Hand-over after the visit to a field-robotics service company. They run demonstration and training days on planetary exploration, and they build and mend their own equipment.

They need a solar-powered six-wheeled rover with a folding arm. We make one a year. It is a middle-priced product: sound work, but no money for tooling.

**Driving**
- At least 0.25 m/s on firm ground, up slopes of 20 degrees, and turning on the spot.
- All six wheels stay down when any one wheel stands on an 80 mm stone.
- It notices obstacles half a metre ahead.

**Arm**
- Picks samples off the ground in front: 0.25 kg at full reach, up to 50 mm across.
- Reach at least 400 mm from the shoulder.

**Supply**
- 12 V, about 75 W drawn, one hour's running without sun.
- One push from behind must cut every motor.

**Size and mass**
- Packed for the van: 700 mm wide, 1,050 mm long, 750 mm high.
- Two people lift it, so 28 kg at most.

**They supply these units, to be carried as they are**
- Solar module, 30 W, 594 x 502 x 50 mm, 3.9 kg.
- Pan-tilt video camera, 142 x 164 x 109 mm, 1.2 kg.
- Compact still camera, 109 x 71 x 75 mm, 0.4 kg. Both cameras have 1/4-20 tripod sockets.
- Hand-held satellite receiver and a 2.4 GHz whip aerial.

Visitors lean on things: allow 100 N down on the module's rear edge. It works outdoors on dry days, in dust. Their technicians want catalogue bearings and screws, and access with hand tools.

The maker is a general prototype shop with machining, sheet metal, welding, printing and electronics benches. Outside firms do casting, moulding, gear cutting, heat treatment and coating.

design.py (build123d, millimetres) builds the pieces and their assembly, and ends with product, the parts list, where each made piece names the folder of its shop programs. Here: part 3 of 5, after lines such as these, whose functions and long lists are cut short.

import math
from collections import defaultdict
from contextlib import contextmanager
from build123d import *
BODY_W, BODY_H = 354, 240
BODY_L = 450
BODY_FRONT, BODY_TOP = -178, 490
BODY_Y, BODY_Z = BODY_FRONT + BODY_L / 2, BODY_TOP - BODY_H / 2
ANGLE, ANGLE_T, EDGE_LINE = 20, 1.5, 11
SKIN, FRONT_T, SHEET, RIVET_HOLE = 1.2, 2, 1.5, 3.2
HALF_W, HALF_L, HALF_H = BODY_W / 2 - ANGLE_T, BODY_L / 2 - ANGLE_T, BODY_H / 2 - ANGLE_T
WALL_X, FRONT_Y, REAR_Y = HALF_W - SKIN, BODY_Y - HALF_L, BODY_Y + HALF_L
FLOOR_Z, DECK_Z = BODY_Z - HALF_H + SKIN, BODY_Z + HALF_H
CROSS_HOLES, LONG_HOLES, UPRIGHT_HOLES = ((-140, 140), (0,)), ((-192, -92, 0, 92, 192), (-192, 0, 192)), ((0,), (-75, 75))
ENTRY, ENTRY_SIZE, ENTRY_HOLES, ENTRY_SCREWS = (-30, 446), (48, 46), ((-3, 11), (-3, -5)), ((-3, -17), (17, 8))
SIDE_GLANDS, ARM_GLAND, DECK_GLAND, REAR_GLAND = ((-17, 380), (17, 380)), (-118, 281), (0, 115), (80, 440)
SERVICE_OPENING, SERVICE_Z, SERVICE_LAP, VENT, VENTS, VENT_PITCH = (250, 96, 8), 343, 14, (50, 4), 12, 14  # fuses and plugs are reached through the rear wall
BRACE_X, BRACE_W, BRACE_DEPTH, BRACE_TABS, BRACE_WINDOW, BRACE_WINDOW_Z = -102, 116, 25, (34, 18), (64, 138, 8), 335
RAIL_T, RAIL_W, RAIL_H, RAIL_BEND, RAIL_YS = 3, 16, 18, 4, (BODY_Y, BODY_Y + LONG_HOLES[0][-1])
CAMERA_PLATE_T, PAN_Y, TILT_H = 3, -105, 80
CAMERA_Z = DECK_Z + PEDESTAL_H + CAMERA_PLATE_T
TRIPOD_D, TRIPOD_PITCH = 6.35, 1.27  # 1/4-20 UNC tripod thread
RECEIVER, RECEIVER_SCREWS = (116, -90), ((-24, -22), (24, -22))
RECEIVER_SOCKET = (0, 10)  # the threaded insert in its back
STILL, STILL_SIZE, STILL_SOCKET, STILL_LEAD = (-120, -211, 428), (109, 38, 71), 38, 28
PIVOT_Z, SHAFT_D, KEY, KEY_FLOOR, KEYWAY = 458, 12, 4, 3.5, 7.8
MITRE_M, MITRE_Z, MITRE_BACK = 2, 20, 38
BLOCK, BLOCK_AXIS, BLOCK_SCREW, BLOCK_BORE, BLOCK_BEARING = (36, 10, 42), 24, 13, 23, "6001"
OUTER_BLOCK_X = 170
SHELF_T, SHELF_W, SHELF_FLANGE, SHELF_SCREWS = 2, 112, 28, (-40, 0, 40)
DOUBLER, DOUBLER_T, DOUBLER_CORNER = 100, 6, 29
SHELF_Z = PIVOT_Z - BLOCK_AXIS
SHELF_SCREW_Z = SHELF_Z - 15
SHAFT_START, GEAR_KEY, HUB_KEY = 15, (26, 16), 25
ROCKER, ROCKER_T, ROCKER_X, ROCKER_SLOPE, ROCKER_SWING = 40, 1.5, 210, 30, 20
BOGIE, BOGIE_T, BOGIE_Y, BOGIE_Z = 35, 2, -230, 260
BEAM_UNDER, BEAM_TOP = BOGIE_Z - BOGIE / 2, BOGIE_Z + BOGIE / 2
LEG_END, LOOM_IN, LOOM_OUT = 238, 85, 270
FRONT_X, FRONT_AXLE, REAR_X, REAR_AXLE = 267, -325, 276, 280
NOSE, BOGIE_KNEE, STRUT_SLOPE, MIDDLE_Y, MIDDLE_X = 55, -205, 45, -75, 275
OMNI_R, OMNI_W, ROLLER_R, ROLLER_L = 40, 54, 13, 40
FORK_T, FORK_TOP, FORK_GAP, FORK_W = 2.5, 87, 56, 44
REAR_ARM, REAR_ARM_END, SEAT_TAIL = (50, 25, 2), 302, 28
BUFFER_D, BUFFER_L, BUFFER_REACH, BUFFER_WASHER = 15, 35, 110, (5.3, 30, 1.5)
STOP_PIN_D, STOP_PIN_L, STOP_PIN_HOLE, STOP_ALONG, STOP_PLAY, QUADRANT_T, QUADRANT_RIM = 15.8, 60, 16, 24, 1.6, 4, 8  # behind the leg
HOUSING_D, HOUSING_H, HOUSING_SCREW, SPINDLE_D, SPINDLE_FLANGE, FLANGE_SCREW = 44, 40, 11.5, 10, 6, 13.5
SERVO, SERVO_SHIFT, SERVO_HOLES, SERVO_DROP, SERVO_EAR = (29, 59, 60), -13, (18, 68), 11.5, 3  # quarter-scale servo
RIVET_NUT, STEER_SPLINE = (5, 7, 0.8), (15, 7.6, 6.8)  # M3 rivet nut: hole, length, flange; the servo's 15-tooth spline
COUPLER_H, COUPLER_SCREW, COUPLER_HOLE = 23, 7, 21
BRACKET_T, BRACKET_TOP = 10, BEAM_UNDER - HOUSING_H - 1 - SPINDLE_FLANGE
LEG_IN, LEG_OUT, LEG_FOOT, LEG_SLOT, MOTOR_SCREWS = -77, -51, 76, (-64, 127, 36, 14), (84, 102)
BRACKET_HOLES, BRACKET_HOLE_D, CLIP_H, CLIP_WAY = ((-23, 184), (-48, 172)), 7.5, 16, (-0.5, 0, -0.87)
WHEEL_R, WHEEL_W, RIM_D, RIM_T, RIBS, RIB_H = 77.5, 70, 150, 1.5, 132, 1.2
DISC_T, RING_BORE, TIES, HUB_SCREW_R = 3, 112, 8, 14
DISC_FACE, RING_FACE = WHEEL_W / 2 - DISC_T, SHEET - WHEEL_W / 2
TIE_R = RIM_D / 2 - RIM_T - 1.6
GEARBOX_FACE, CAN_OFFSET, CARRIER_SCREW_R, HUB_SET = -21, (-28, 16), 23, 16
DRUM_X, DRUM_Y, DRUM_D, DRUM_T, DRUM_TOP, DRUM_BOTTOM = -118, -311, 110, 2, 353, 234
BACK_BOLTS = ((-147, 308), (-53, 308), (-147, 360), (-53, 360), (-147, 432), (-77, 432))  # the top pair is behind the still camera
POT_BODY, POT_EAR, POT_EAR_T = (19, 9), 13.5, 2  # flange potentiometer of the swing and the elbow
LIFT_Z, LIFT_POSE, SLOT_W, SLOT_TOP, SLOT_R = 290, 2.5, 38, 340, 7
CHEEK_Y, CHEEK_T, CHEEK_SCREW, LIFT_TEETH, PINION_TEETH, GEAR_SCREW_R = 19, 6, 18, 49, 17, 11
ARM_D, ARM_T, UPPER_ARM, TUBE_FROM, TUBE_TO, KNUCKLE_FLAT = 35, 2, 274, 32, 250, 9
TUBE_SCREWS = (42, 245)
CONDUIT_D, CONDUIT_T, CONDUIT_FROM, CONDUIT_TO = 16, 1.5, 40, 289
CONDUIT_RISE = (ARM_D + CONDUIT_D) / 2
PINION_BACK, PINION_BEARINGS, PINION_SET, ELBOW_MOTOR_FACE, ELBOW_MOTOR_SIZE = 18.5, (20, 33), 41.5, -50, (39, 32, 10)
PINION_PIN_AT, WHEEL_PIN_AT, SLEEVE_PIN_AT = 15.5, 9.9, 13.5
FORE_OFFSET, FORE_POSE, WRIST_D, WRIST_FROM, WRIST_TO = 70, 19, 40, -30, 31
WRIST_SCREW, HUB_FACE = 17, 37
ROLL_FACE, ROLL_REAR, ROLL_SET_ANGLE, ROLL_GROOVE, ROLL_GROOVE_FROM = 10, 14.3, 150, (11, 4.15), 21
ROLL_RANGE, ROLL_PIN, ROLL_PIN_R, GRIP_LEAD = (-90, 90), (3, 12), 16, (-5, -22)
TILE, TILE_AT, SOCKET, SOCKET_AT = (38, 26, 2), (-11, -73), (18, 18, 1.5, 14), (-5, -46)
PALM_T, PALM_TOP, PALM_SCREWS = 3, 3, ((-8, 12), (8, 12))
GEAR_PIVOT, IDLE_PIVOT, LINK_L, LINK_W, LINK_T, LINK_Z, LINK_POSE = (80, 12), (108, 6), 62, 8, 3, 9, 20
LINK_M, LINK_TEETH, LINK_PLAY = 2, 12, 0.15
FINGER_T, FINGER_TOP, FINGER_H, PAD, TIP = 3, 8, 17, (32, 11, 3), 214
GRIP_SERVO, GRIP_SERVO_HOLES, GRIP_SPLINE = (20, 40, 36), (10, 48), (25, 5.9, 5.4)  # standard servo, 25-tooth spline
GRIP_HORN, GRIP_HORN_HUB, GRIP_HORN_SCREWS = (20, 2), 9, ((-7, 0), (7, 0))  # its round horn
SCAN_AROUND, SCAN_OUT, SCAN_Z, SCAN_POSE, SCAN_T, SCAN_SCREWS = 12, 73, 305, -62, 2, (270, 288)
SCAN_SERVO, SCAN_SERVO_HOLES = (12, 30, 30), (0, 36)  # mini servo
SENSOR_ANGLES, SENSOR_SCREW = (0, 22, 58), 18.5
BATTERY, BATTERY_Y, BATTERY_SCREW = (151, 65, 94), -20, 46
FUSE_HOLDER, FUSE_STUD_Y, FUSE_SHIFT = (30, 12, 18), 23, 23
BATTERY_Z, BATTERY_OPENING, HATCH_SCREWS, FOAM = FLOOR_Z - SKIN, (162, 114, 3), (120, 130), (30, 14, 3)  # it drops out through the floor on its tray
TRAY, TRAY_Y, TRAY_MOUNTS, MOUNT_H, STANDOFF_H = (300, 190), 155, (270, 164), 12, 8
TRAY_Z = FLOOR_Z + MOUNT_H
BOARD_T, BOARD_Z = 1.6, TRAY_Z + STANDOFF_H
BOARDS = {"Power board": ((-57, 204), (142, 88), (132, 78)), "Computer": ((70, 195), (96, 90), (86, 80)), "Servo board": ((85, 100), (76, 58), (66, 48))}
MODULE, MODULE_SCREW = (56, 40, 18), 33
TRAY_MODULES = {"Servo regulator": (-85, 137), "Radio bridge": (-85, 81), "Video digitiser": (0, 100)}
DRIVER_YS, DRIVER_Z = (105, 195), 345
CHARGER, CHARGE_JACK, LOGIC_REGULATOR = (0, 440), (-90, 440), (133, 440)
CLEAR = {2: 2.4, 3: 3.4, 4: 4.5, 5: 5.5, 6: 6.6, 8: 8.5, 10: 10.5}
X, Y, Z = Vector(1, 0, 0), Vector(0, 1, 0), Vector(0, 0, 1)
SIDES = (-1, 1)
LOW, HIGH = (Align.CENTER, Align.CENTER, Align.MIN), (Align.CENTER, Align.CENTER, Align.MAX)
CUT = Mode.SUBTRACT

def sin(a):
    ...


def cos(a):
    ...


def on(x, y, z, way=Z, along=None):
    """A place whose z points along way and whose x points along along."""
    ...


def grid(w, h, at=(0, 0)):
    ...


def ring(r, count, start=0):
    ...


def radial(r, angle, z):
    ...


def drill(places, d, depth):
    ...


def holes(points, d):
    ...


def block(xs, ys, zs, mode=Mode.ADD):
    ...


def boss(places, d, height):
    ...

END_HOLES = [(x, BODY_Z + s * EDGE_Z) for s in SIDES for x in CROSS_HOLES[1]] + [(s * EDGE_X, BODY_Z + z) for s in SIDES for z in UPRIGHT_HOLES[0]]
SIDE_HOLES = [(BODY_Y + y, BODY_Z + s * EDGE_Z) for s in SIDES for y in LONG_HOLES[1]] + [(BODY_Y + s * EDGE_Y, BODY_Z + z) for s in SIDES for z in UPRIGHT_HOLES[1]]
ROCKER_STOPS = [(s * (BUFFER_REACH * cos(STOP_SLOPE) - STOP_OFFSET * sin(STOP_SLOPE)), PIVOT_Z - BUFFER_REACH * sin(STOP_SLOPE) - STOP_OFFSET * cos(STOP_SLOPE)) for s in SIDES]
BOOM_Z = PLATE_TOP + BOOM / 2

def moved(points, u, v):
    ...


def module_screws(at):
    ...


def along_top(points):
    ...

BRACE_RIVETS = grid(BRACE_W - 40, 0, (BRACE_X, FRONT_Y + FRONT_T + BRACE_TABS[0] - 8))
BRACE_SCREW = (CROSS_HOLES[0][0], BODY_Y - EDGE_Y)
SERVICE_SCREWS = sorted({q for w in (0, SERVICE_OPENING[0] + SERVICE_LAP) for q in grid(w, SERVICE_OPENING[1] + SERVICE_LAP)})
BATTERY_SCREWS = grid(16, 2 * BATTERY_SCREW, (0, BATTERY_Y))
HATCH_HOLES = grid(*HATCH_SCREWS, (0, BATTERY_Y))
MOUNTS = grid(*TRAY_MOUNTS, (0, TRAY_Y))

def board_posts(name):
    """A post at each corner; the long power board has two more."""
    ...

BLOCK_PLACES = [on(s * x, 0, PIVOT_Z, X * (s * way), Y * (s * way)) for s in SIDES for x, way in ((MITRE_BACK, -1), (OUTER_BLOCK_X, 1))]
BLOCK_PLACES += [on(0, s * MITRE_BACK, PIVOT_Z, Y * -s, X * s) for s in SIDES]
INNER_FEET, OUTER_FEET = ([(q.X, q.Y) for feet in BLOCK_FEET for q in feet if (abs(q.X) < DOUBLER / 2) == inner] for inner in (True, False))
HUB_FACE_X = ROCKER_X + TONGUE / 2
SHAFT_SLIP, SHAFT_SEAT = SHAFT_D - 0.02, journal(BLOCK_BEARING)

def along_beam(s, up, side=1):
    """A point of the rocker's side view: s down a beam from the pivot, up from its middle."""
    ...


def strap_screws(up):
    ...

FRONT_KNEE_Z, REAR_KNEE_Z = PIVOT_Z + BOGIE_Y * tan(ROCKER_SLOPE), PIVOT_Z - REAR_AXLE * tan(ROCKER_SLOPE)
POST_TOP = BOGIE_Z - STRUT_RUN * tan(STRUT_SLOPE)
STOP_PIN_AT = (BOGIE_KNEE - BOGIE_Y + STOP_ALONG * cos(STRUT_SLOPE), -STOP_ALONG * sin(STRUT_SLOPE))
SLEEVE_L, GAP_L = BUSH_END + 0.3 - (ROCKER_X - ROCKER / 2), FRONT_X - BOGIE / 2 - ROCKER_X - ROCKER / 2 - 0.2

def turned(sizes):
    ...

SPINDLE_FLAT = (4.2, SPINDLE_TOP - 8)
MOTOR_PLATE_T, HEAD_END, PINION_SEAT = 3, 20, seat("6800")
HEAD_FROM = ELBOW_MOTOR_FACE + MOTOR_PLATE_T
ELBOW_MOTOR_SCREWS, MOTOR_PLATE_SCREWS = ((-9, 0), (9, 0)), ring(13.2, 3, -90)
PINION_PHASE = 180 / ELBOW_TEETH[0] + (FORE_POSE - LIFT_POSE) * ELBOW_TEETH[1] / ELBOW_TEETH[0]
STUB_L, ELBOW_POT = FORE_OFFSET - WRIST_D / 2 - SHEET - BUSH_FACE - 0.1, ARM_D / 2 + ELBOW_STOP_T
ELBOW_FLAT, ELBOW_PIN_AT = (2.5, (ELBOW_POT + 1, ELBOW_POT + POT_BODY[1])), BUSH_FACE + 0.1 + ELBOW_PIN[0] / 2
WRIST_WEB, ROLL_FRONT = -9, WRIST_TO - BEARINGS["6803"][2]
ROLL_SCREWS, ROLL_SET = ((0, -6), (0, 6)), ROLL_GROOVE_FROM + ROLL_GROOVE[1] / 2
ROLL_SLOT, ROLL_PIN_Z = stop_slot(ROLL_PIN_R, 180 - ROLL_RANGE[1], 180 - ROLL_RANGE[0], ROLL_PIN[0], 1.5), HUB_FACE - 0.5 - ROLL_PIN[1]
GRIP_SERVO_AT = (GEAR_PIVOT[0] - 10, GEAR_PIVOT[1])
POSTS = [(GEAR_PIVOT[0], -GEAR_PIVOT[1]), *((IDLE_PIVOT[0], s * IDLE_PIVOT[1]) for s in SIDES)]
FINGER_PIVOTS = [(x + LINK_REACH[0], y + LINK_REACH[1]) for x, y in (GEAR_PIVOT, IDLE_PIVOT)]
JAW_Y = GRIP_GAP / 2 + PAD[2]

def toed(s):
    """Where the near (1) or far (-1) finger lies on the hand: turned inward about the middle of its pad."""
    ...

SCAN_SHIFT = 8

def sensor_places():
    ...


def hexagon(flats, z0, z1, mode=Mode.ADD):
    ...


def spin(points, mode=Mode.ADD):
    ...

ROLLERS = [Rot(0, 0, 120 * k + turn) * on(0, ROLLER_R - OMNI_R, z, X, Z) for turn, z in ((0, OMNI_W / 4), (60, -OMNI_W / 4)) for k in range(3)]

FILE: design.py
def make_camera_head():
    with BuildPart() as p:
        with BuildSketch(Plane.XZ) as s:
            with BuildLine():
                ThreePointArc((-59, 17), (0, 28), (59, 17))
                ThreePointArc((59, 17), (61, 1), (58, -20))
                ThreePointArc((58, -20), (0, -22.5), (-58, -20))
                ThreePointArc((-58, -20), (-61, 1), (-59, 17))
            make_face()
            fillet(s.vertices(), 5)
        extrude(amount=80, both=True)
        with BuildSketch():
            with BuildLine():
                ThreePointArc((-64, -50), (0, -67), (64, -50))
                Line((64, -50), (64, -6))
                ThreePointArc((64, -6), (0, 54), (-64, -6))
                Line((-64, -6), (-64, -50))
            make_face()
        extrude(amount=40, both=True, mode=Mode.INTERSECT)
        with BuildSketch(Plane.YZ):
            with BuildLine():
                ThreePointArc((-40, 29), (14, 27.5), (56, 21))
                Polyline((56, 21), (56, 40), (-40, 40), (-40, 29))
            make_face()
        extrude(amount=70, both=True, mode=CUT)
        with BuildSketch(Plane.YZ):
            Circle(13.5)
            Polygon((11.5, 7), (-11.5, 7), (-36, -30), (36, -30), align=None)
        extrude(amount=53.3, both=True, mode=CUT)
        boss([on(-54, 0, 0, X)], 10, 108)
        drill([on(0, -68, 2, -Y)], 42, 9)
        boss([on(0, -59, 2, -Y)], 35, 6)
        drill([on(0, -65, 2, -Y)], 27, 6)
    return p.part


def make_lens_glass(d):
    with BuildPart() as p:
        with BuildSketch(Plane.XZ):
            with BuildLine():
                RadiusArc((d / 2, 1), (0, 3), -(d * d / 16 + 1))
                Polyline((0, 3), (0, 0), (d / 2, 0), (d / 2, 1))
            make_face()
        revolve(axis=Axis.Z)
    return p.part


STILL_LENS, STILL_FLASH, STILL_FINDER = (27, 28), (-2, 63, 22, 10), (20, 63, 16, 11)


def make_still_body():
    w, d, h = STILL_SIZE
    with BuildPart() as p:
        Box(w, d, h, align=LOW)
        chamfer(p.edges().filter_by(Axis.Y).group_by(Axis.Z)[-1].sort_by(Axis.X)[0], 6)
        fillet(p.edges(), 2.5)
        boss([on(STILL_LENS[0], -d / 2, STILL_LENS[1], -Y)], 47, 8)
        chamfer(p.edges().group_by(Axis.Y)[0], 1.5)
        boss([Pos(-36, 2, h)], 20, 4)
        boss([on(41, -d / 2, 62, -Y)], 8, 1)
        boss([on(s * w / 2, -10, 57, X * s) for s in SIDES], 5, 4)  # strap lugs
        for x, z, length, high in (STILL_FLASH, STILL_FINDER):
            block((x - length / 2, x + length / 2), (-d / 2, 2 - d / 2), (z - high / 2, z + high / 2), CUT)
        drill([on(STILL_SOCKET, 0, 0, -Z)], TRIPOD_D, 7)
    return p.part


def make_still_grip():
    with BuildPart() as p:
        with BuildSketch() as s:
            Polygon((-54, 0), (-52, -12), (-34, -16), (-14, -5), (-14, 0), align=None)
            fillet(s.vertices().sort_by(Axis.Y)[:2], 7)
        extrude(amount=60)
        chamfer(p.edges().group_by(Axis.Z)[-1].sort_by(Axis.Y)[:-1], 2)
        boss([Pos(-33, -7, 60)], 10, 4)
    return p.part


def make_still_lens():
    return turned((0, [(40, 17), (36, 11)], [(0, 21), (22, 3), (30, 4)], 0.8))


def make_window(length, high):
    with BuildPart() as p:
        Box(length, high, 2.3, align=LOW)
    return p.part


def receiver_plan(grow, z):
    with BuildSketch(Plane.XY.offset(z)) as s:
        Polygon((-20 - grow, -54 - grow), (20 + grow, -54 - grow), (26 + grow, 20), (22 + grow, 54 + grow), (-22 - grow, 54 + grow), (-26 - grow, 20), align=None)
        fillet(s.vertices(), 13 + grow)
    return s.sketch


RECEIVER_SEAT, RECEIVER_BUTTONS = 8, ((-25.6, 14), (-24.3, -2), (-23, -18), (25.6, 14), (24.3, -2))


def make_receiver_case():
    with BuildPart() as p:
        loft([receiver_plan(grow, RECEIVER_SEAT + z) for grow, z in ((-6, 0), (-2, 5), (0, 12), (0, 21), (-1.5, 27), (-4, 31))], ruled=True)
        with BuildSketch(Plane.XY.offset(RECEIVER_SEAT + 31)), Locations((0, -6)):
            RectangleRounded(35, 62, 5)
        extrude(amount=-1.5, mode=CUT)
        drill([on(*RECEIVER_SOCKET, RECEIVER_SEAT, -Z)], 3, 6)
    return p.part


def make_receiver_band():
    with BuildPart() as p:
        extrude(receiver_plan(0.8, RECEIVER_SEAT + 15), 4)
        with BuildSketch(Plane.XY.offset(RECEIVER_SEAT + 15)), Locations(*RECEIVER_BUTTONS):
            SlotOverall(13, 4, rotation=90)
        extrude(amount=4)
        extrude(receiver_plan(0, RECEIVER_SEAT + 15), 4, mode=CUT)
    return p.part


def make_receiver_screen():
    with BuildPart() as p:
        with BuildSketch(Plane.XY.offset(RECEIVER_SEAT + 29.5)), Locations((0, -6)):
            RectangleRounded(34.8, 61.8, 5)
        extrude(amount=1.2)
    return p.part


def make_receiver_mount():
    with BuildPart() as p:
        with BuildSketch(), Locations((0, RECEIVER_SCREWS[0][1])):
            RectangleRounded(58, 22, 4)
        extrude(amount=3)
        block((-17, 17), (-34, 36), (0, RECEIVER_SEAT))
        drill([on(x, y, 3) for x, y in RECEIVER_SCREWS], CLEAR[3], 3)
        drill([on(*RECEIVER_SOCKET, RECEIVER_SEAT)], CLEAR[3], RECEIVER_SEAT)
    return p.part


def make_aerial_base():
    with BuildPart() as p:
        spin([(0, -8), (3, -8), (3, 0), (4.5, 0), (4.5, 7), (3.5, 7), (3.5, 19), (8, 19), (10, 22), (10, 38), (8, 39), (8, 46), (6, 50), (0, 50)])
        for a in (25, 155, 205, 335):
            boss([on(7 * cos(a), 7 * sin(a), 45, (cos(a), sin(a), 0.35))], 2, 8)
            boss([on(13.5 * cos(a), 13.5 * sin(a), 48, (cos(a), sin(a), -1.5))], 2, 15)
    return p.part


def make_aerial_whip():
    with BuildPart() as p:
        spin([(0, 50), (4.5, 50), (4, 122), (2.5, 125), (0, 125)])
    return p.part


def make_range_sensor():
    with BuildPart() as p:
        with BuildSketch():
            SlotCenterToCenter(2 * SENSOR_SCREW, 7.5)
            holes(grid(2 * SENSOR_SCREW, 0), 2.6)
        extrude(amount=1.5)
        Box(29.5, 13, 6.5, align=LOW)
        Box(28, 8.5, 13.5, align=LOW)
        drill([on(-9.5, 0, 13.5)], 6, 2)
        block((-2, 12.5), (-3, 3), (11.5, 13.5), CUT)
    return p.part


def make_sensor_socket():
    with BuildPart() as p:
        Box(14, 15, 8, align=LOW)
        spin([(4, 0), (4, -5), (4.9, -5), (5.4, -2.6), (4.95, -2.6), (4.95, 0)])
        block((-4.5, 4.5), (-5, 5), (3, 8), CUT)
    return p.part


def make_battery():
    w, d, h = BATTERY
    with BuildPart() as p:
        Box(w, d, h, align=LOW)
        fillet(p.edges().filter_by(Axis.Z), 3)
        for s in SIDES:
            block((-66, -58), (s * 20 - 3.2, s * 20 + 3.2), (h, h + 6))
    return p.part


def make_fuse_holder():  # about the hole in its tab
    length, w, h = FUSE_HOLDER
    with BuildPart() as p:
        with BuildSketch(), Locations((-FUSE_SHIFT, 0)):
            RectangleRounded(length, w, 3)
        extrude(amount=h)
        with BuildSketch():
            with Locations((-FUSE_SHIFT / 2, 0)):
                SlotCenterToCenter(FUSE_SHIFT, w - 2)
            holes([(0, 0)], CLEAR[3])
        extrude(amount=SHEET)
    return p.part


def make_module(fins=0):
    w, d, h = MODULE
    with BuildPart() as p:
        with BuildSketch():
            RectangleRounded(2 * MODULE_SCREW + 9, d, 3)
            holes(module_screws((0, 0)), CLEAR[3])
        extrude(amount=2)
        block((-w / 2, w / 2), (-d / 2, d / 2 - 10), (2, h))
        block((-22, 22), (d / 2 - 10, d / 2), (2, 12))
        for k in range(fins):
            block((-25 + 8 * k, -22 + 8 * k), (-d / 2, d / 2 - 10), (h - 7, h), CUT)
        for x in (-15, -5, 5, 15):
            block((x - 3.5, x + 3.5), (d / 2 - 7, d / 2), (4, 10), CUT)
    return p.part


def make_board(name, chips):
    _, (w, d), pattern = BOARDS[name]
    with BuildPart() as p:
        with BuildSketch():
            Rectangle(w, d)
            holes(grid(*pattern), 3.2)
        extrude(amount=BOARD_T)
        for x, y, length, wide, high in chips:
            block((x - length / 2, x + length / 2), (y - wide / 2, y + wide / 2), (BOARD_T, BOARD_T + high))
    return p.part


def make_stop_button():
    with BuildPart() as p:
        spin([(0, -12), (11, -12), (11, 0), (14.5, 0), (14.5, 8), (10, 8), (10, 16), (20, 16), (20, 22), (15, 27), (0, 29)])
    return p.part


def make_stop_contacts():
    with BuildPart() as p:
        boss([Pos()], 30, 14)
        block((-15, 15), (-10, 10), (14, 42))
        drill([on(0, 0, 0, -Z)], 22, 12)
    return p.part

def make_master_switch():
    with BuildPart() as p:
        Box(21, 15, 2, align=LOW)
        Box(19, 12.7, 11, align=HIGH)
        for s in SIDES:
            block((s * 3.1, s * 3.9), (-2.4, 2.4), (-17, -11))
        with BuildSketch(Plane.XZ):
            Polygon((-8.3, 2), (8.3, 2), (8.3, 5), (-8.3, 3), align=None)
        extrude(amount=5, both=True)
    return p.part


def make_charge_jack():
    with BuildPart() as p:
        spin([(0, -13), (3.25, -13), (3.25, -8), (4, -8), (4, 0), (5, 0), (5, 2), (2.8, 2), (2.8, -7), (0, -7)])
    return p.part


def make_tripod_screw():
    with BuildPart() as p:
        spin([(0, -8.5), (2.6, -8.5), (TRIPOD_D / 2, -8), (TRIPOD_D / 2, 0), (5.5, 0), (5.5, 1.5), (3, 3.3), (0, 3.3)])
        hexagon(4, 1, 3.3, CUT)
    return p.part


# ======== Where each copy goes, in the order of assembly ========
# Every screw and nut that has no nylon insert goes on with medium thread-locker.
PLACES, BODIES, JOINS, SCREWS = defaultdict(list), defaultdict(list, chassis=[]), [], {}
GROUPS, OPEN = [], [[]]
SCREW_NAMES = {"ISO4762": "Cap screw", "ISO7380": "Button screw", "ISO7045": "Pan screw", "ISO10642": "Countersunk screw", "ISO4026": "Set screw", "ISO4017": "Hex bolt", "TAPPING": "Tapping screw"}


def way_of(place, local=Z):
    return (place * Pos(local)).position - place.position


def rounded(v):
    return [round(c, 4) for c in v]


def copy(piece, place, body):
    PLACES[piece].append(place)
    BODIES[body].append(f"{piece}-{len(PLACES[piece])}")
    return BODIES[body][-1]


def step(names, way, travel):
    OPEN[-1].append({"put": list(names), "from": rounded(way), "travel": travel} if OPEN[-1] else {"put": list(names)})


def put(piece, place, body="chassis", way=None, travel=60, **joined):
    """One copy, which comes from way (its own +z, if left out). joined: press=copy, weld=copy and so on."""
    name = copy(piece, place, body)
    step([name], way or way_of(place), travel)
    JOINS.extend([name, other, how] for how, other in joined.items())
    return name


def unit(parts, way, travel=60):
    names = [copy(*part) for part in parts]
    step(names, way, travel)
    return names


@contextmanager
def group(name, way, travel=80):
    OPEN.append([])
    yield
    GROUPS.append({"group": name, "steps": OPEN.pop()})
    step(["@" + name], way, travel)


def screws(standard, d, length, places, body="chassis"):
    piece = f"{SCREW_NAMES[standard]} M{d}x{length}".replace("Tapping screw M", "Tapping screw ")
    SCREWS[piece] = (standard, d, length)
    by_way = defaultdict(list)
    for place in places:
        by_way[tuple(rounded(way_of(place)))].append(copy(piece, place, body))
    for way, names in by_way.items():
        step(names, way, length + 2)


def bearing_rings(size, place, fixed, turning, way, travel):
    """Gives the outer and the inner ring."""
    return unit([(f"Bearing {size} outer", place, fixed), (f"Bearing {size} inner", place, turning)], way, travel)


def bearing(size, place, housing, fixed, turning, travel=20):
    """Pressed into its seat from its own +z. Gives the inner ring."""
    outer, inner = bearing_rings(size, place, fixed, turning, way_of(place), travel)
    JOINS.append([outer, housing, "press"])
    return inner


def pressed(shaft, *rings):
    JOINS.extend([r, shaft, "press"] for r in rings)


def rivets(places):
    by_way = defaultdict(list)
    for place in places:
        way = way_of(place)
        by_way[tuple(rounded(way))].append(copy("Long rivet" if way.Y < -0.5 else "Rivet", place, "chassis"))
    for way, names in by_way.items():
        step(names, way, 8)


def clinch_nuts(d, places, sheet):
    """Pressed in from their own +z."""
    for way in sorted({tuple(rounded(way_of(place))) for place in places}):
        pressed(sheet, *unit([(f"Clinch nut M{d}", place, "chassis") for place in places if tuple(rounded(way_of(place))) == way], way, 10))


def pin(piece, place, body, travel, *holders):
    """Driven in from its own +z."""
    name = put(piece, place, body, travel=travel)
    JOINS.extend([name, holder, "press"] for holder in holders)


def flange_potentiometer(case, rotor, fixed, turning, screw, length):
    unit([("Flange potentiometer", case, fixed), ("Flange potentiometer rotor", rotor, turning)], way_of(case), 15)
    screws(screw, 3, length, [case * Pos(s * POT_EAR, 0, POT_EAR_T) for s in SIDES], fixed)


def lock_nuts(places, body="chassis"):
    unit([("Lock nut M3", place, body) for place in places], way_of(places[0]), 8)


def gland(place, wall):
    """Its cap lies inside the body, its nut outside."""
    put("Gland", place, travel=15)
    put("Gland nut", place * on(0, 0, -wall, -Z, X), travel=12)


def edge(piece, pattern, corner, flat, wall):
    """An angle outside the skins, on the edge at corner; flat and wall are the outward ways of its two legs. Those on top are screwed, the others riveted."""
    place = on(*(Vector(0, BODY_Y, BODY_Z) + corner), -flat, wall.cross(flat))
    put(piece, place, way=(flat + wall).normalized(), travel=30)
    fixings = [place * on(x, EDGE_LINE, 0, -Z) for x in pattern[0]] + [place * on(x, 0, EDGE_LINE, -Y) for x in pattern[1]]
    if corner.Z > 0:
        screws("ISO7045", 3, 6, [q for q in fixings if not under_rail(q)])
    else:
        rivets(fixings)


def under_rail(place):
    q = place.position
    return q.Z > BODY_TOP - 1 and any(abs(q.Y - y) < 1 for y in RAIL_YS)


def cross_angle(sy, sz):
    edge("Cross angle", CROSS_HOLES, Vector(0, sy * BODY_L / 2, sz * BODY_H / 2), Z * sz, Y * sy)


def long_angle(sx, sz):
    edge("Long angle", LONG_HOLES, Vector(sx * BODY_W / 2, 0, sz * BODY_H / 2), Z * sz, X * sx)


def module(piece, place, sheet, t):
    """On two studs in a sheet that is t thick."""
    spots = [place * Pos(x, y, 0) for x, y in module_screws((0, 0))]
    pressed(sheet, *unit([("Stud", q * Pos(0, 0, -t), "chassis") for q in spots], -way_of(place), 10))
    put(piece, place, travel=30)
    lock_nuts([q * Pos(0, 0, 2) for q in spots])


def side(s):
    return "left" if s < 0 else "right"


FUSE = Pos(0, BATTERY_Y - FUSE_STUD_Y, BATTERY_Z + BATTERY[2] + FOAM[2] - 1 + SHEET)


def fit_battery():
    with group("battery", -Z, 120):
        put("Battery tray", Pos(0, BATTERY_Y, BATTERY_Z - SHEET))
        put("Battery", Pos(0, BATTERY_Y, BATTERY_Z))
        for s, end in zip(SIDES, ("front", "rear")):
            with group(f"{end} battery clamp", Z, 110):
                place = Pos(0, BATTERY_Y, BATTERY_Z) * Rot(0, 0, 90 - 90 * s)
                clamp = put("Battery clamp", place)
                clinch_nuts(4, [Pos(x, y, BATTERY_Z + SHEET) for x, y in BATTERY_SCREWS if s * (y - BATTERY_Y) > 0], clamp)
                if s < 0:
                    put("Stud", FUSE * Pos(0, 0, -SHEET), way=-Z, travel=10, press=clamp)
                    put("Fuse holder", FUSE, travel=20)
                    lock_nuts([FUSE * Pos(0, 0, SHEET)])
                put("Foam pad", place * Pos(0, BATTERY[1] / 2 - 9, BATTERY[2] + FOAM[2] - 1), way=-Z, travel=10, glue=clamp)  # squeezed by a third
        screws("ISO7380", 4, 6, [on(x, y, BATTERY_Z - SHEET, -Z) for x, y in BATTERY_SCREWS])
    screws("ISO7380", 4, 6, [on(x, y, BATTERY_Z - SHEET, -Z) for x, y in HATCH_HOLES])


def fit_floor():
    floor = put("Floor", Pos(0, BODY_Y, FLOOR_Z - SKIN))
    clinch_nuts(4, [Pos(x, y, FLOOR_Z) for x, y in HATCH_HOLES], floor)
    unit([("Tray mount", Pos(x, y, FLOOR_Z), "chassis") for x, y in MOUNTS], Z, 20)
    screws("ISO7380", 4, 6, [on(x, y, FLOOR_Z - SKIN, -Z) for x, y in MOUNTS])
    with group("electronics", Z, 100):
        tray = put("Electronics tray", Pos(0, TRAY_Y, TRAY_Z))
        pressed(tray, *unit([("Standoff", Pos(x, y, TRAY_Z), "chassis") for name in BOARDS for x, y in board_posts(name)], -Z, 12))
        for name, (at, _, _) in BOARDS.items():
            put(name, Pos(*at, BOARD_Z), travel=30)
            screws("ISO7045", 3, 6, [Pos(x, y, BOARD_Z + BOARD_T) for x, y in board_posts(name)])
        for name, at in TRAY_MODULES.items():
            module(name, Pos(*at, TRAY_Z + SHEET) * Rot(0, 0, 180), tray, SHEET)
    screws("ISO7380", 4, 6, [Pos(x, y, TRAY_Z + SHEET) for x, y in MOUNTS])


def fit_end_walls():
    with group("wall brace", Z, 30):
        brace = put("Wall brace", on(BRACE_X, FRONT_Y + FRONT_T, BODY_Z, -Y, X))
        clinch_nuts(5, [on(x, FRONT_Y + FRONT_T + SHEET, z, Y) for x, z in BACK_BOLTS], brace)
        clinch_nuts(3, [on(*BRACE_SCREW, DECK_Z - SKIN - SHEET, -Z)], brace)
    rivets([on(x, y, FLOOR_Z - SKIN, -Z) for x, y in BRACE_RIVETS])
    with group("front wall", -Y, 40):
        wall = put("Front wall", on(0, FRONT_Y + FRONT_T, BODY_Z, -Y, X))
        clinch_nuts(3, [on(x, FRONT_Y + FRONT_T, z, Y) for x, z in along_top(END_HOLES)], wall)
        put("Front grommet", on(DRUM_X, FRONT_Y + FRONT_T, BOOM_Z, -Y), travel=10)
        gland(on(ARM_GLAND[0], FRONT_Y + FRONT_T, ARM_GLAND[1], Y, X), FRONT_T)
        place = on(ENTRY[0], FRONT_Y, ENTRY[1], -Y, X)
        with group("entry plate", -Y, 20):
            plate = put("Entry plate", place)
            pressed(plate, *unit([("Stud", place * on(x, y, SHEET, -Z), "chassis") for x, y in ENTRY_SCREWS], -Y, 10))
            put("Grommet", place * Pos(*ENTRY_HOLES[0], 0), travel=10)
        lock_nuts([place * on(x, y, -FRONT_T, -Z) for x, y in ENTRY_SCREWS])
    cross_angle(-1, -1)
    outside, inside = (lambda at, y=y, way=way: on(at[0], y, at[1], way, X) for y, way in ((REAR_Y, Y), (REAR_Y - SKIN, -Y)))
    with group("rear wall", Y, 70):
        wall = put("Rear wall", on(0, REAR_Y, BODY_Z, -Y, X))
        clinch_nuts(3, [inside(q) for q in along_top(END_HOLES) + moved(SERVICE_SCREWS, 0, SERVICE_Z)], wall)
        module("Charge controller", inside(CHARGER) * Rot(0, 0, 180), wall, SKIN)
        gland(inside(REAR_GLAND), SKIN)
        module("Logic regulator", inside(LOGIC_REGULATOR) * Rot(0, 0, 180), wall, SKIN)
        put("Charge jack", outside(CHARGE_JACK))
        put("Thin nut M8", inside(CHARGE_JACK))
    cross_angle(1, -1)


def shaft_block(k, shaft, body, way):
    with group(f"bearing block {k + 1}", way, 70):
        housing = put("Bearing block", BLOCK_PLACES[k])
        inner = bearing(BLOCK_BEARING, BLOCK_PLACES[k] * Pos(0, 0, -SHAFT_SEAT[1]), housing, "chassis", body)
    pressed(shaft, inner)


def mitre_gear(place, body, way):
    put("Mitre gear", place, body, way, 40)
    screws("ISO4026", 4, 5, [place * radial(SHAFT_D / 2 + 5, 90, 30)], body)


def key(piece, place, at, body):
    put(piece, place * on(KEY_FLOOR, 0, at, X, Z), body, travel=12)


def fit_differential():
    with group("differential and side walls", Z, 260):
        shelf = put("Differential shelf", Pos(0, 0, SHELF_Z))
        clinch_nuts(4, [on(s * (WALL_X - SHELF_T), y, SHELF_SCREW_Z, X * -s) for s in SIDES for y in SHELF_SCREWS], shelf)
        with group("idler", Z, 60):
            shaft = put("Idler shaft", on(0, 0, PIVOT_Z, Y), "idler")
            mitre_gear(on(0, 0, PIVOT_Z, Y, Z) * Rot(0, 0, 180 / MITRE_Z), "idler", Y)
            for k, s in enumerate(SIDES, 4):
                shaft_block(k, shaft, "idler", Y * s)
        for k, s in enumerate(SIDES):
            body, axis = f"{side(s)} rocker", on(0, 0, PIVOT_Z, X * s, Z)
            with group(f"{side(s)} half shaft", X * s, 30):
                shaft = put("Half shaft", axis, body)
                shaft_block(2 * k, shaft, body, X * -s)
                shaft_block(2 * k + 1, shaft, body, X * s)
                key("Key 16", axis, GEAR_KEY[0], body)
                mitre_gear(axis, body, X * -s)
        screws("ISO7380", 4, 10, [on(x, y, SHELF_Z - SHELF_T, -Z) for x, y in OUTER_FEET])
        put("Shelf doubler", Pos(0, 0, SHELF_Z - SHELF_T), way=-Z, travel=40)
        screws("ISO7380", 4, 16, [on(x, y, SHELF_Z - SHELF_T - DOUBLER_T, -Z) for x, y in INNER_FEET])
        for s in SIDES:
            with group(f"{side(s)} wall", X * s, 90):
                wall = put("Side wall", on(s * (WALL_X + SKIN / 2) - SKIN / 2, BODY_Y, BODY_Z, X, Y))
                clinch_nuts(3, [on(s * WALL_X, y, z, X * -s) for y, z in along_top(SIDE_HOLES)], wall)
                for y in DRIVER_YS:
                    module("Motor driver", on(s * WALL_X, y, DRIVER_Z, X * -s, Y * -s), wall, SKIN)
                for y, z in SIDE_GLANDS:
                    gland(on(s * WALL_X, y, z, X * -s, Z), SKIN)
                for x, way in ((WALL_X, -s), (HALF_W, s)):
                    unit([("Buffer washer", on(s * x, y, z, X * way), "chassis") for y, z in ROCKER_STOPS], X * way, 10)
                unit([("Rocker buffer", on(s * (HALF_W + BUFFER_WASHER[2]), y, z, X * s), "chassis") for y, z in ROCKER_STOPS], X * s, 20)
                screws("ISO7380", 5, 12, [on(s * (WALL_X - BUFFER_WASHER[2]), y, z, X * -s) for y, z in ROCKER_STOPS])
            screws("ISO7380", 4, 6, [on(s * HALF_W, y, SHELF_SCREW_Z, X * s) for y in SHELF_SCREWS])
    for s in SIDES:
        long_angle(s, -1)
        for sy in SIDES:
            edge("Upright angle", UPRIGHT_HOLES, Vector(s * BODY_W / 2, sy * BODY_L / 2, 0), Y * sy, X * s)


def fit_corner(s, end, x, y, link, tube):
    """The steered and driven wheel under a tube of link."""
    name = f"{side(s)} {end}"
    steer, wheel, fixed = f"{name} bracket", f"{name} wheel", Pos(s * x, y, BEAM_UNDER)
    ears = [Pos(s * x + u, y + v, BEAM_TOP) for u, v in grid(*SERVO_HOLES, (0, SERVO_SHIFT))]
    JOINS.extend([nut, tube, "crimp"] for nut in unit([("Rivet nut", place, link) for place in ears], Z, 12))
    with group(f"{name} housing", -Z, 50):
        housing = put("Steering housing", fixed, link)
        lower = bearing("6000", fixed * Pos(0, 0, 2 - HOUSING_H), housing, link, steer, 45)
        put("Bearing spacer", fixed * Pos(0, 0, 10 - HOUSING_H), steer)
        upper = bearing("6000", fixed * Pos(0, 0, -8), housing, link, steer)
    screws("ISO4762", 3, 10, [fixed * Pos(u, v, BOGIE_T) for u, v in grid(2 * HOUSING_SCREW, 2 * HOUSING_SCREW)], link)
    corner = Pos(s * x, y, 0) * Rot(0, 0, 90 - 90 * s)
    axle, out = corner * on(0, 0, WHEEL_R, X, Y), X * s
    with group(f"{name} corner", -Z, 70):
        bracket, (u, z) = put("Corner bracket", corner, steer), BRACKET_HOLES[1]
        put("Loom clip", corner * on(u, BRACKET_T / 2, z, Y, CLIP_WAY), steer, travel=18, snap=bracket)
        pressed(put("Spindle", corner * Pos(0, 0, BRACKET_TOP), steer), lower, upper)
        screws("ISO10642", 5, 16, [corner * Pos(k * FLANGE_SCREW, 0, BRACKET_TOP + SPINDLE_FLANGE) for k in SIDES], steer)
        unit([("Wheel motor", axle, steer), ("Wheel motor shaft", axle * Pos(0, 0, GEARBOX_FACE + 2), wheel)], out, 110)
        screws("ISO4762", 5, 35, [corner * on(LEG_IN, 0, z, -X) for z in MOTOR_SCREWS], steer)
        with group(f"{name} hub", out, 60):
            carrier = put("Wheel carrier", axle, steer)
            inner = bearing("6902", axle * Pos(0, 0, -3), carrier, steer, wheel, 40)
            pressed(put("Wheel hub", axle, wheel), inner)  # a tubular anvil reaches the inner ring through the carrier
        screws("ISO4762", 3, 8, [axle * Pos(u, v, GEARBOX_FACE + 3) for u, v in ring(CARRIER_SCREW_R, 3)], steer)
        screws("ISO4026", 5, 6, [axle * radial(9.3, 0, HUB_SET)], wheel)
        with group(f"{name} wheel", out, 90):
            rim = put("Rim", axle, wheel)
            put("Tread", axle, wheel, travel=80, glue=rim)
            put("Wheel disc", axle * Pos(0, 0, DISC_FACE), wheel)
            put("Wheel ring", axle * on(0, 0, RING_FACE, -Z, X), wheel)
            unit([("Tie screw", axle * on(u, v, -WHEEL_W / 2, -Z), wheel) for u, v in ring(TIE_R, TIES)], -out, WHEEL_W + 2)
        screws("ISO7380", 4, 8, [axle * Pos(u, v, WHEEL_W / 2) for u, v in ring(HUB_SCREW_R, 4, 45)], wheel)
    put("Coupler", fixed, steer)
    screws("ISO4026", 4, 5, [fixed * radial(SPINDLE_FLAT[0] + 5, -90, COUPLER_SCREW)], steer)
    output = (s * x, y, BEAM_TOP + RIVET_NUT[2] - SERVO_DROP, -Z)
    unit([("Steering servo", on(*output, Y), link), ("Steering servo shaft", on(*output, X), steer)], Z, 40)
    screws("ISO7045", 3, 8, [place * Pos(0, 0, RIVET_NUT[2] + SERVO_EAR) for place in ears], link)


def fit_bogie(s):
    bogie, x, out = f"{side(s)} bogie", s * FRONT_X, X * s
    with group(bogie, out, 80):
        beam = put("Bogie beam", on(x, FRONT_AXLE, BOGIE_Z, X, Y), bogie)
        strut = put("Bogie strut", on(x, BOGIE_KNEE, BOGIE_Z, X, (0, cos(STRUT_SLOPE), -sin(STRUT_SLOPE))), bogie, Y, weld=beam)  # TIG
        post = put("Bogie post", on(x, MIDDLE_Y, POST_TOP, X, -Z), bogie, -Z, weld=strut)
        put("Fork", Pos(s * MIDDLE_X, MIDDLE_Y, OMNI_R), bogie, -Z, weld=post)
        put("Stop pin", on(x + s * BOGIE / 2, BOGIE_Y + STOP_PIN_AT[0], BOGIE_Z + STOP_PIN_AT[1], -out), bogie, out, 70, weld=strut)
        put("Bogie bush", on(x + s * BOGIE / 2, BOGIE_Y, BOGIE_Z, out), bogie, press=beam)
        axle, omni = on(s * MIDDLE_X, MIDDLE_Y, OMNI_R, out, Y * s), f"{side(s)} middle wheel"
        unit([("Omni axle", axle, bogie), ("Omni frame", axle, omni), *(("Omni roller", axle * r, omni) for r in ROLLERS)], -Z)
        screws("ISO4017", 8, 70, [axle * on(0, 0, -FORK_GAP / 2 - FORK_T, -Z)], bogie)
        put("Lock nut M8", axle * Pos(0, 0, FORK_GAP / 2 + FORK_T), bogie, travel=20)
        fit_corner(s, "front", FRONT_X, FRONT_AXLE, bogie, beam)
        put("Bogie plug", on(x, FRONT_AXLE - NOSE, BOGIE_Z, -Y, X), bogie, travel=20, press=beam)


def fit_rocker(s):
    rocker, x, out = f"{side(s)} rocker", s * ROCKER_X, X * s
    axis, pivot = on(0, 0, PIVOT_Z, out, Z), on(x, 0, PIVOT_Z, X, Y)
    put("Rocker spacer", axis * Pos(0, 0, OUTER_BLOCK_X), rocker, travel=70)
    key("Key 25", axis, ROCKER_X, rocker)
    with group(rocker, out, 60):
        put("Rocker hub", pivot, rocker)
        down = {k: Vector(0, k * cos(ROCKER_SLOPE), -sin(ROCKER_SLOPE)) for k in SIDES}
        with group(f"{rocker} front", down[-1], 60):
            beam = put("Front beam", on(x, 0, PIVOT_Z, -X, down[-1]), rocker)
            leg = put("Front leg", on(x, BOGIE_Y, FRONT_KNEE_Z, -X, -Z), rocker, -Z, weld=beam)  # TIG
            put("Quadrant", on(x + s * (ROCKER - QUADRANT_T) / 2, BOGIE_Y, BOGIE_Z, X, Y), rocker, Y, weld=leg)
        with group(f"{rocker} rear", down[1], 60):
            beam = put("Rear beam", on(x, 0, PIVOT_Z, X, down[1]), rocker)
            rear_leg = put("Rear leg", on(x, REAR_AXLE, REAR_KNEE_Z, X, -Z), rocker, -Z, weld=beam)
            arm = put("Rear arm", Pos(s * REAR_X, REAR_AXLE, BEAM_UNDER - REAR_ARM[1] / 2) * Rot(0, 0, 90 - 90 * s), rocker, -Z, weld=rear_leg)
            seat_tube = put("Servo seat", on(s * REAR_X, REAR_AXLE, BOGIE_Z, X, Y), rocker, Z, weld=arm)
        for k in SIDES:
            put("Beam grommet", pivot * on(*along_beam(LOOM_IN, -ROCKER / 2, k), 0, (k * sin(ROCKER_SLOPE), cos(ROCKER_SLOPE), 0)), rocker, down[k].cross(X) * k, 10)
        put("Beam grommet", pivot * on(*along_beam(LOOM_OUT, 0), s * (ROCKER / 2 - ROCKER_T), Z * s), rocker, travel=10)
        put("Rocker strap", pivot, rocker, Z)
        screws("ISO7380", 4, 10, [pivot * place for place in strap_screws(ROCKER / 2 + SHEET)], rocker)
        fit_corner(s, "rear", REAR_X, REAR_AXLE, rocker, seat_tube)
        bolt = on(x - s * ROCKER / 2, BOGIE_Y, BOGIE_Z, out)
        put("Pivot sleeve", bolt, rocker, -out, 110, press=leg)
        put("Bogie spacer", bolt * Pos(0, 0, ROCKER + 0.1), rocker, travel=70)
        fit_bogie(s)
        screws("ISO4017", 10, 110, [bolt * on(0, 0, -2, -Z)], rocker)
        put("Large washer M10", bolt * Pos(0, 0, SLEEVE_L), rocker, travel=30)
        put("Nut M10", bolt * Pos(0, 0, SLEEVE_L + 2.5), rocker, travel=30)
    put("Hub washer", axis * Pos(0, 0, HUB_FACE_X), rocker, travel=20)
    put("Lock nut M10", axis * Pos(0, 0, HUB_FACE_X + 4), rocker, travel=20)


DRUM = Pos(DRUM_X, DRUM_Y, LIFT_Z)
ARM_WAY, FORE_WAY = Vector(cos(LIFT_POSE), 0, sin(LIFT_POSE)), Vector(-cos(FORE_POSE), 0, -sin(FORE_POSE))
ARM = DRUM * on(0, 0, 0, ARM_WAY, ARM_WAY.cross(Y))
HEAD = ARM * Pos(0, 0, UPPER_ARM)
FORE = on(*(HEAD.position - Y * FORE_OFFSET), FORE_WAY, Y.cross(FORE_WAY))
HAND = FORE * on(0, 0, 0, X, Z)
WRIST_PLATE = on(*(FORE.position + Y * (WRIST_D / 2 + SHEET)), -Y, X)
SCANNER = Pos(DRUM_X, DRUM_Y, SCAN_Z) * Rot(0, 0, SCAN_AROUND) * Pos(0, -SCAN_OUT, 0)
CARRIER = SCANNER * Pos(0, 0, -6.5) * Rot(0, 0, SCAN_POSE)
CAMERA = Pos(0, PAN_Y, CAMERA_Z)


def pivot_screw(place, length, body):
    put("Washer M3", place * Pos(0, 0, LINK_T + LINK_PLAY), body, travel=10)
    screws("ISO7380", 3, length, [place * Pos(0, 0, LINK_T + LINK_PLAY + 0.5)], body)


def fit_gripper():
    put("Palm", HAND, "hand", FORE_WAY)
    screws("ISO7380", 3, 8, [HAND * on(HUB_FACE + PALM_T, y, z, X) for y, z in PALM_SCREWS], "hand")
    servo, up = HAND * Pos(*GEAR_PIVOT, LINK_Z - 1), way_of(HAND)
    unit([("Grip servo", servo, "hand"), ("Grip servo shaft", servo * Rot(0, 0, LINK_POSE), "near link")], -up, 30)
    screws("ISO7045", 3, 6, [HAND * on(x, y, PALM_TOP - PALM_T - 2.5, -Z) for x, y in grid(*GRIP_SERVO_HOLES[::-1], GRIP_SERVO_AT)], "hand")
    unit([("Link post", HAND * Pos(x, y, PALM_TOP), "hand") for x, y in POSTS], up, 20)
    driven = HAND * Pos(*GEAR_PIVOT, LINK_Z) * Rot(0, 0, LINK_POSE)
    with group("drive link", up, 20):
        put("Drive link", driven, "near link")
        put("Servo horn", driven, "near link", travel=10)
        screws("ISO7380", 3, 5, [driven * Pos(x, y, LINK_T + GRIP_HORN[1]) for x, y in GRIP_HORN_SCREWS], "near link")
    screws("ISO7380", 3, 6, [driven * Pos(0, 0, LINK_T + GRIP_HORN[1])], "near link")
    for s, name in ((1, "near"), (-1, "far")):
        lying = lambda at: HAND * Pos(at[0], s * at[1], LINK_Z) * Rot(0, 0, s * LINK_POSE)
        if s < 0:
            put("Follower link", lying(GEAR_PIVOT), "far link", travel=20)
        put("Idle link", lying(IDLE_PIVOT), f"{name} idle link", travel=20)
        with group(f"{name} finger", -up, 30):
            finger = put(f"{name.capitalize()} finger", HAND * toed(s), f"{name} finger")
            put("Finger pad", HAND * toed(s) * on(TIP - PAD[0] / 2, s * JAW_Y, FINGER_TOP - FINGER_H + PAD[1] / 2, Y * -s, X), f"{name} finger", travel=20, glue=finger)
            unit([("Link bush", HAND * Pos(x, s * y, FINGER_TOP), f"{name} finger") for x, y in FINGER_PIVOTS], up, 10)
        for x, y in FINGER_PIVOTS:
            pivot_screw(HAND * Pos(x, s * y, LINK_Z), 8, f"{name} finger")
    pivot_screw(HAND * Pos(*POSTS[0], LINK_Z), 14, "hand")
    put("Link bridge", HAND * Pos(IDLE_PIVOT[0], 0, LINK_Z + LINK_T + LINK_PLAY), "hand", travel=10)
    screws("ISO7380", 3, 14, [HAND * Pos(x, y, LINK_Z + LINK_T + LINK_PLAY + SHEET) for x, y in POSTS[1:]], "hand")


def fit_forearm(shaft):
    with group("forearm", -Y, 40):
        sleeve = put("Wrist sleeve", FORE, "forearm")
        motor = FORE * on(0, 0, ROLL_FACE, -Z, X)
        unit([("Wrist motor", motor, "forearm"), ("Wrist motor shaft", FORE * Pos(0, 0, ROLL_FACE) * Rot(0, 0, ROLL_SET_ANGLE), "hand")], -FORE_WAY, 60)
        screws("ISO4762", 2, 5, [FORE * Pos(x, y, ROLL_FACE + 2) for x, y in ROLL_SCREWS], "forearm")
        pin("Wrist stop pin", FORE * Pos(-ROLL_PIN_R, 0, ROLL_PIN_Z), "forearm", 15, sleeve)
        with group("wrist hub", FORE_WAY, 30):
            hub = put("Wrist hub", FORE, "hand")
            front, rear = (bearing_rings(size, FORE * Pos(0, 0, z), "forearm", "hand", -FORE_WAY, 25) for size, z in (("6803", ROLL_FRONT), ("6800", ROLL_REAR)))
            pressed(hub, front[1], rear[1])  # with the hub's flange on the anvil
        pressed(sleeve, front[0])  # a forked shim under the flange pushes the outer ring; the rear bearing slides into its seat
        screws("ISO4026", 3, 4, [FORE * radial(5, ROLL_SET_ANGLE, ROLL_SET)], "hand")
        screws("ISO7380", 4, 14, [FORE * radial(WRIST_D / 2, ROLL_SET_ANGLE, ROLL_SET)], "forearm")  # the keeper: seated, its tip stands 0.5 off the groove's floor
        with group("wrist plate", Y, 40):
            plate = put("Wrist plate", WRIST_PLATE, "forearm")
            put("Tool socket", WRIST_PLATE * on(*SOCKET_AT, SHEET, (1, 1, 0), Z), "forearm", -Y, weld=plate)
            put("Target tile", WRIST_PLATE * Pos(*TILE_AT, SHEET), "forearm", glue=plate)
            put("Grommet", WRIST_PLATE * Pos(*GRIP_LEAD, 0), "forearm", travel=10)
        screws("ISO7380", 3, 6, [FORE * radial(WRIST_D / 2 + SHEET, 90, WRIST_SCREW)], "forearm")
        fit_gripper()
    pin("Sleeve pin", FORE * on(0, SLEEVE_PIN_AT, 0, -X), "forearm", 35, sleeve, shaft)
    put("Sleeve plug", FORE * on(0, 0, WRIST_FROM, -Z, X), "forearm", travel=20, press=sleeve)


def fit_elbow():
    """Gives the elbow shaft."""
    body, axis, pinion = "upper arm", on(*HEAD.position, Y, FORE_WAY), on(*HEAD.position, -ARM_WAY, Y) * Rot(0, 0, PINION_PHASE)
    head = put("Elbow head", HEAD, body)
    front = bearing("6800", HEAD * Pos(0, 0, -PINION_BEARINGS[0] - PINION_SEAT[1]), head, body, "elbow pinion", 50)
    with group("elbow pinion", ARM_WAY, 70):
        spindle = put("Pinion shaft", pinion, "elbow pinion")
        gear = put("Elbow pinion", pinion, "elbow pinion", ARM_WAY, 20)
        pin("Pinion pin", pinion * radial(0, 0, PINION_PIN_AT), "elbow pinion", 15, gear, spindle)
    pressed(spindle, front)  # a tubular anvil reaches the inner ring through the empty rear seat
    rear = bearing("6800", HEAD * on(0, 0, -PINION_BEARINGS[1], -Z), head, body, "elbow pinion")
    pressed(spindle, rear)  # pushed on both rings, with the shaft's nose on an anvil in the head's open end
    for s in SIDES:
        put("Elbow bush", HEAD * on(0, 0, 0, Y * s), body, travel=20, press=head)
    wheel = put("Elbow wheel", axis, "forearm", ARM_WAY, 40)
    shaft = put("Elbow shaft", axis, "forearm", -Y, 60)
    pin("Wheel pin", axis * radial(0, 180, WHEEL_PIN_AT), "forearm", 30, wheel, shaft)  # through the head's open end
    pin("Elbow stop pin", axis * radial(-4, 0, ELBOW_PIN_AT), "forearm", 15, shaft)
    put("Elbow stop", on(*HEAD.position, Y, ARM_WAY) * Pos(0, 0, ARM_D / 2), body, travel=20)
    flange_potentiometer(on(*HEAD.position, Y, ARM_WAY) * Pos(0, 0, ELBOW_POT), axis * Pos(0, 0, ELBOW_POT), body, "forearm", "ISO7380", 12)
    with group("elbow motor", -ARM_WAY, 30):
        _, output = unit([("Elbow motor", HEAD * on(0, 0, ELBOW_MOTOR_FACE, -Z, X), body), ("Elbow motor shaft", pinion * on(0, 0, -ELBOW_MOTOR_FACE, -Z, X), "elbow pinion")], Z)
        put("Motor plate", HEAD * Pos(0, 0, ELBOW_MOTOR_FACE), body, travel=20)
        screws("ISO4762", 2, 6, [HEAD * Pos(x, y, HEAD_FROM) for x, y in ELBOW_MOTOR_SCREWS], body)
    JOINS.append([output, spindle, "glue"])  # retaining compound, beside the set screw on the flat
    screws("ISO4762", 2, 8, [HEAD * on(x, y, ELBOW_MOTOR_FACE, -Z) for x, y in MOTOR_PLATE_SCREWS], body)
    screws("ISO4026", 3, 3, [pinion * radial(4.5, 0, PINION_SET)], "elbow pinion")
    put("Elbow plug", HEAD * Pos(0, 0, HEAD_END), body, travel=20, press=head)
    return shaft

def fit_upper_arm():
    body, gear = "upper arm", DRUM * on(0, KNUCKLE_FLAT, 0, Y, ARM_WAY)
    with group(body, -Y, 60):
        pipe = put("Arm tube", ARM, body)
        conduit = put("Conduit", ARM * Pos(CONDUIT_RISE, 0, 0), body, way_of(ARM, X), weld=pipe)  # TIG stitches
        for z, way in ((CONDUIT_FROM, -Z), (CONDUIT_TO, Z)):
            put("Conduit bush", ARM * on(CONDUIT_RISE, 0, z, way), body, travel=10, press=conduit)
        with group("root", -ARM_WAY, 40):
            put("Root knuckle", ARM, body)
            lift_shaft = put("Lift shaft", DRUM * on(0, 0, 0, Y, ARM_WAY), body, -Y)
            screws("ISO4026", 4, 10, [ARM * on(0, 0, -14.2, -Z)], body)
            put("Lift gear", gear, body)
            screws("ISO10642", 3, 16, [gear * Pos(x, y, 7) for x, y in ring(GEAR_SCREW_R, 3)], body)
            for s in SIDES:  # each with the shaft's other end on the anvil; the cheeks slide over the outer rings later
                pressed(lift_shaft, bearing_rings("6800", DRUM * on(0, s * CHEEK_Y, 0, Y * s), "drum", body, Y * s, 20)[1])
        screws("ISO7380", 4, 8, [ARM * radial(ARM_D / 2, a, TUBE_SCREWS[0]) for a in (90, -90)], body)
        with group("elbow", ARM_WAY, 130):
            shaft = fit_elbow()
        screws("ISO7380", 3, 6, [ARM * radial(ARM_D / 2, a, TUBE_SCREWS[1]) for a in (-90, 180)], body)
        fit_forearm(shaft)


def drum_screws(angle, heights, t):
    """Through a sheet that is t thick. The upper one goes first: the spanner comes up through the drum's open foot."""
    for z in sorted(heights, reverse=True):
        screws("ISO7380", 3, 8, [DRUM * radial(DRUM_D / 2 + t, angle, z - LIFT_Z)], "drum")
        lock_nuts([DRUM * radial(DRUM_D / 2 - DRUM_T - 0.07, angle, z - LIFT_Z) * Rot(180, 0, 0)], "drum")


def fit_scanner():
    put("Scanner bracket", SCANNER, "drum", way_of(SCANNER, -Y))
    drum_screws(SCAN_AROUND - 90, SCAN_SCREWS, SCAN_T)
    servo = SCANNER * on(0, 0, -6, -Z, X)
    unit([("Scanner servo", servo, "drum"), ("Scanner servo shaft", servo * Rot(0, 0, 180 - SCAN_POSE), "scanner")], Z, 30)
    screws("ISO7045", 2, 4, [SCANNER * Pos(x, y, 2) for x, y in grid(*SCAN_SERVO_HOLES[::-1], (SCAN_SHIFT, 0))], "drum")
    with group("scanner", -Z, 40):
        put("Sensor carrier", CARRIER, "scanner")
        for place in sensor_places():
            put("Range sensor", CARRIER * place, "scanner", travel=20)
            screws("TAPPING", 2.2, 6.5, [CARRIER * place * Pos(s * SENSOR_SCREW, 0, 1.5) for s in SIDES], "scanner")
    screws("ISO7045", 2, 6, [CARRIER * on(0, 0, -5, -Z)], "scanner")
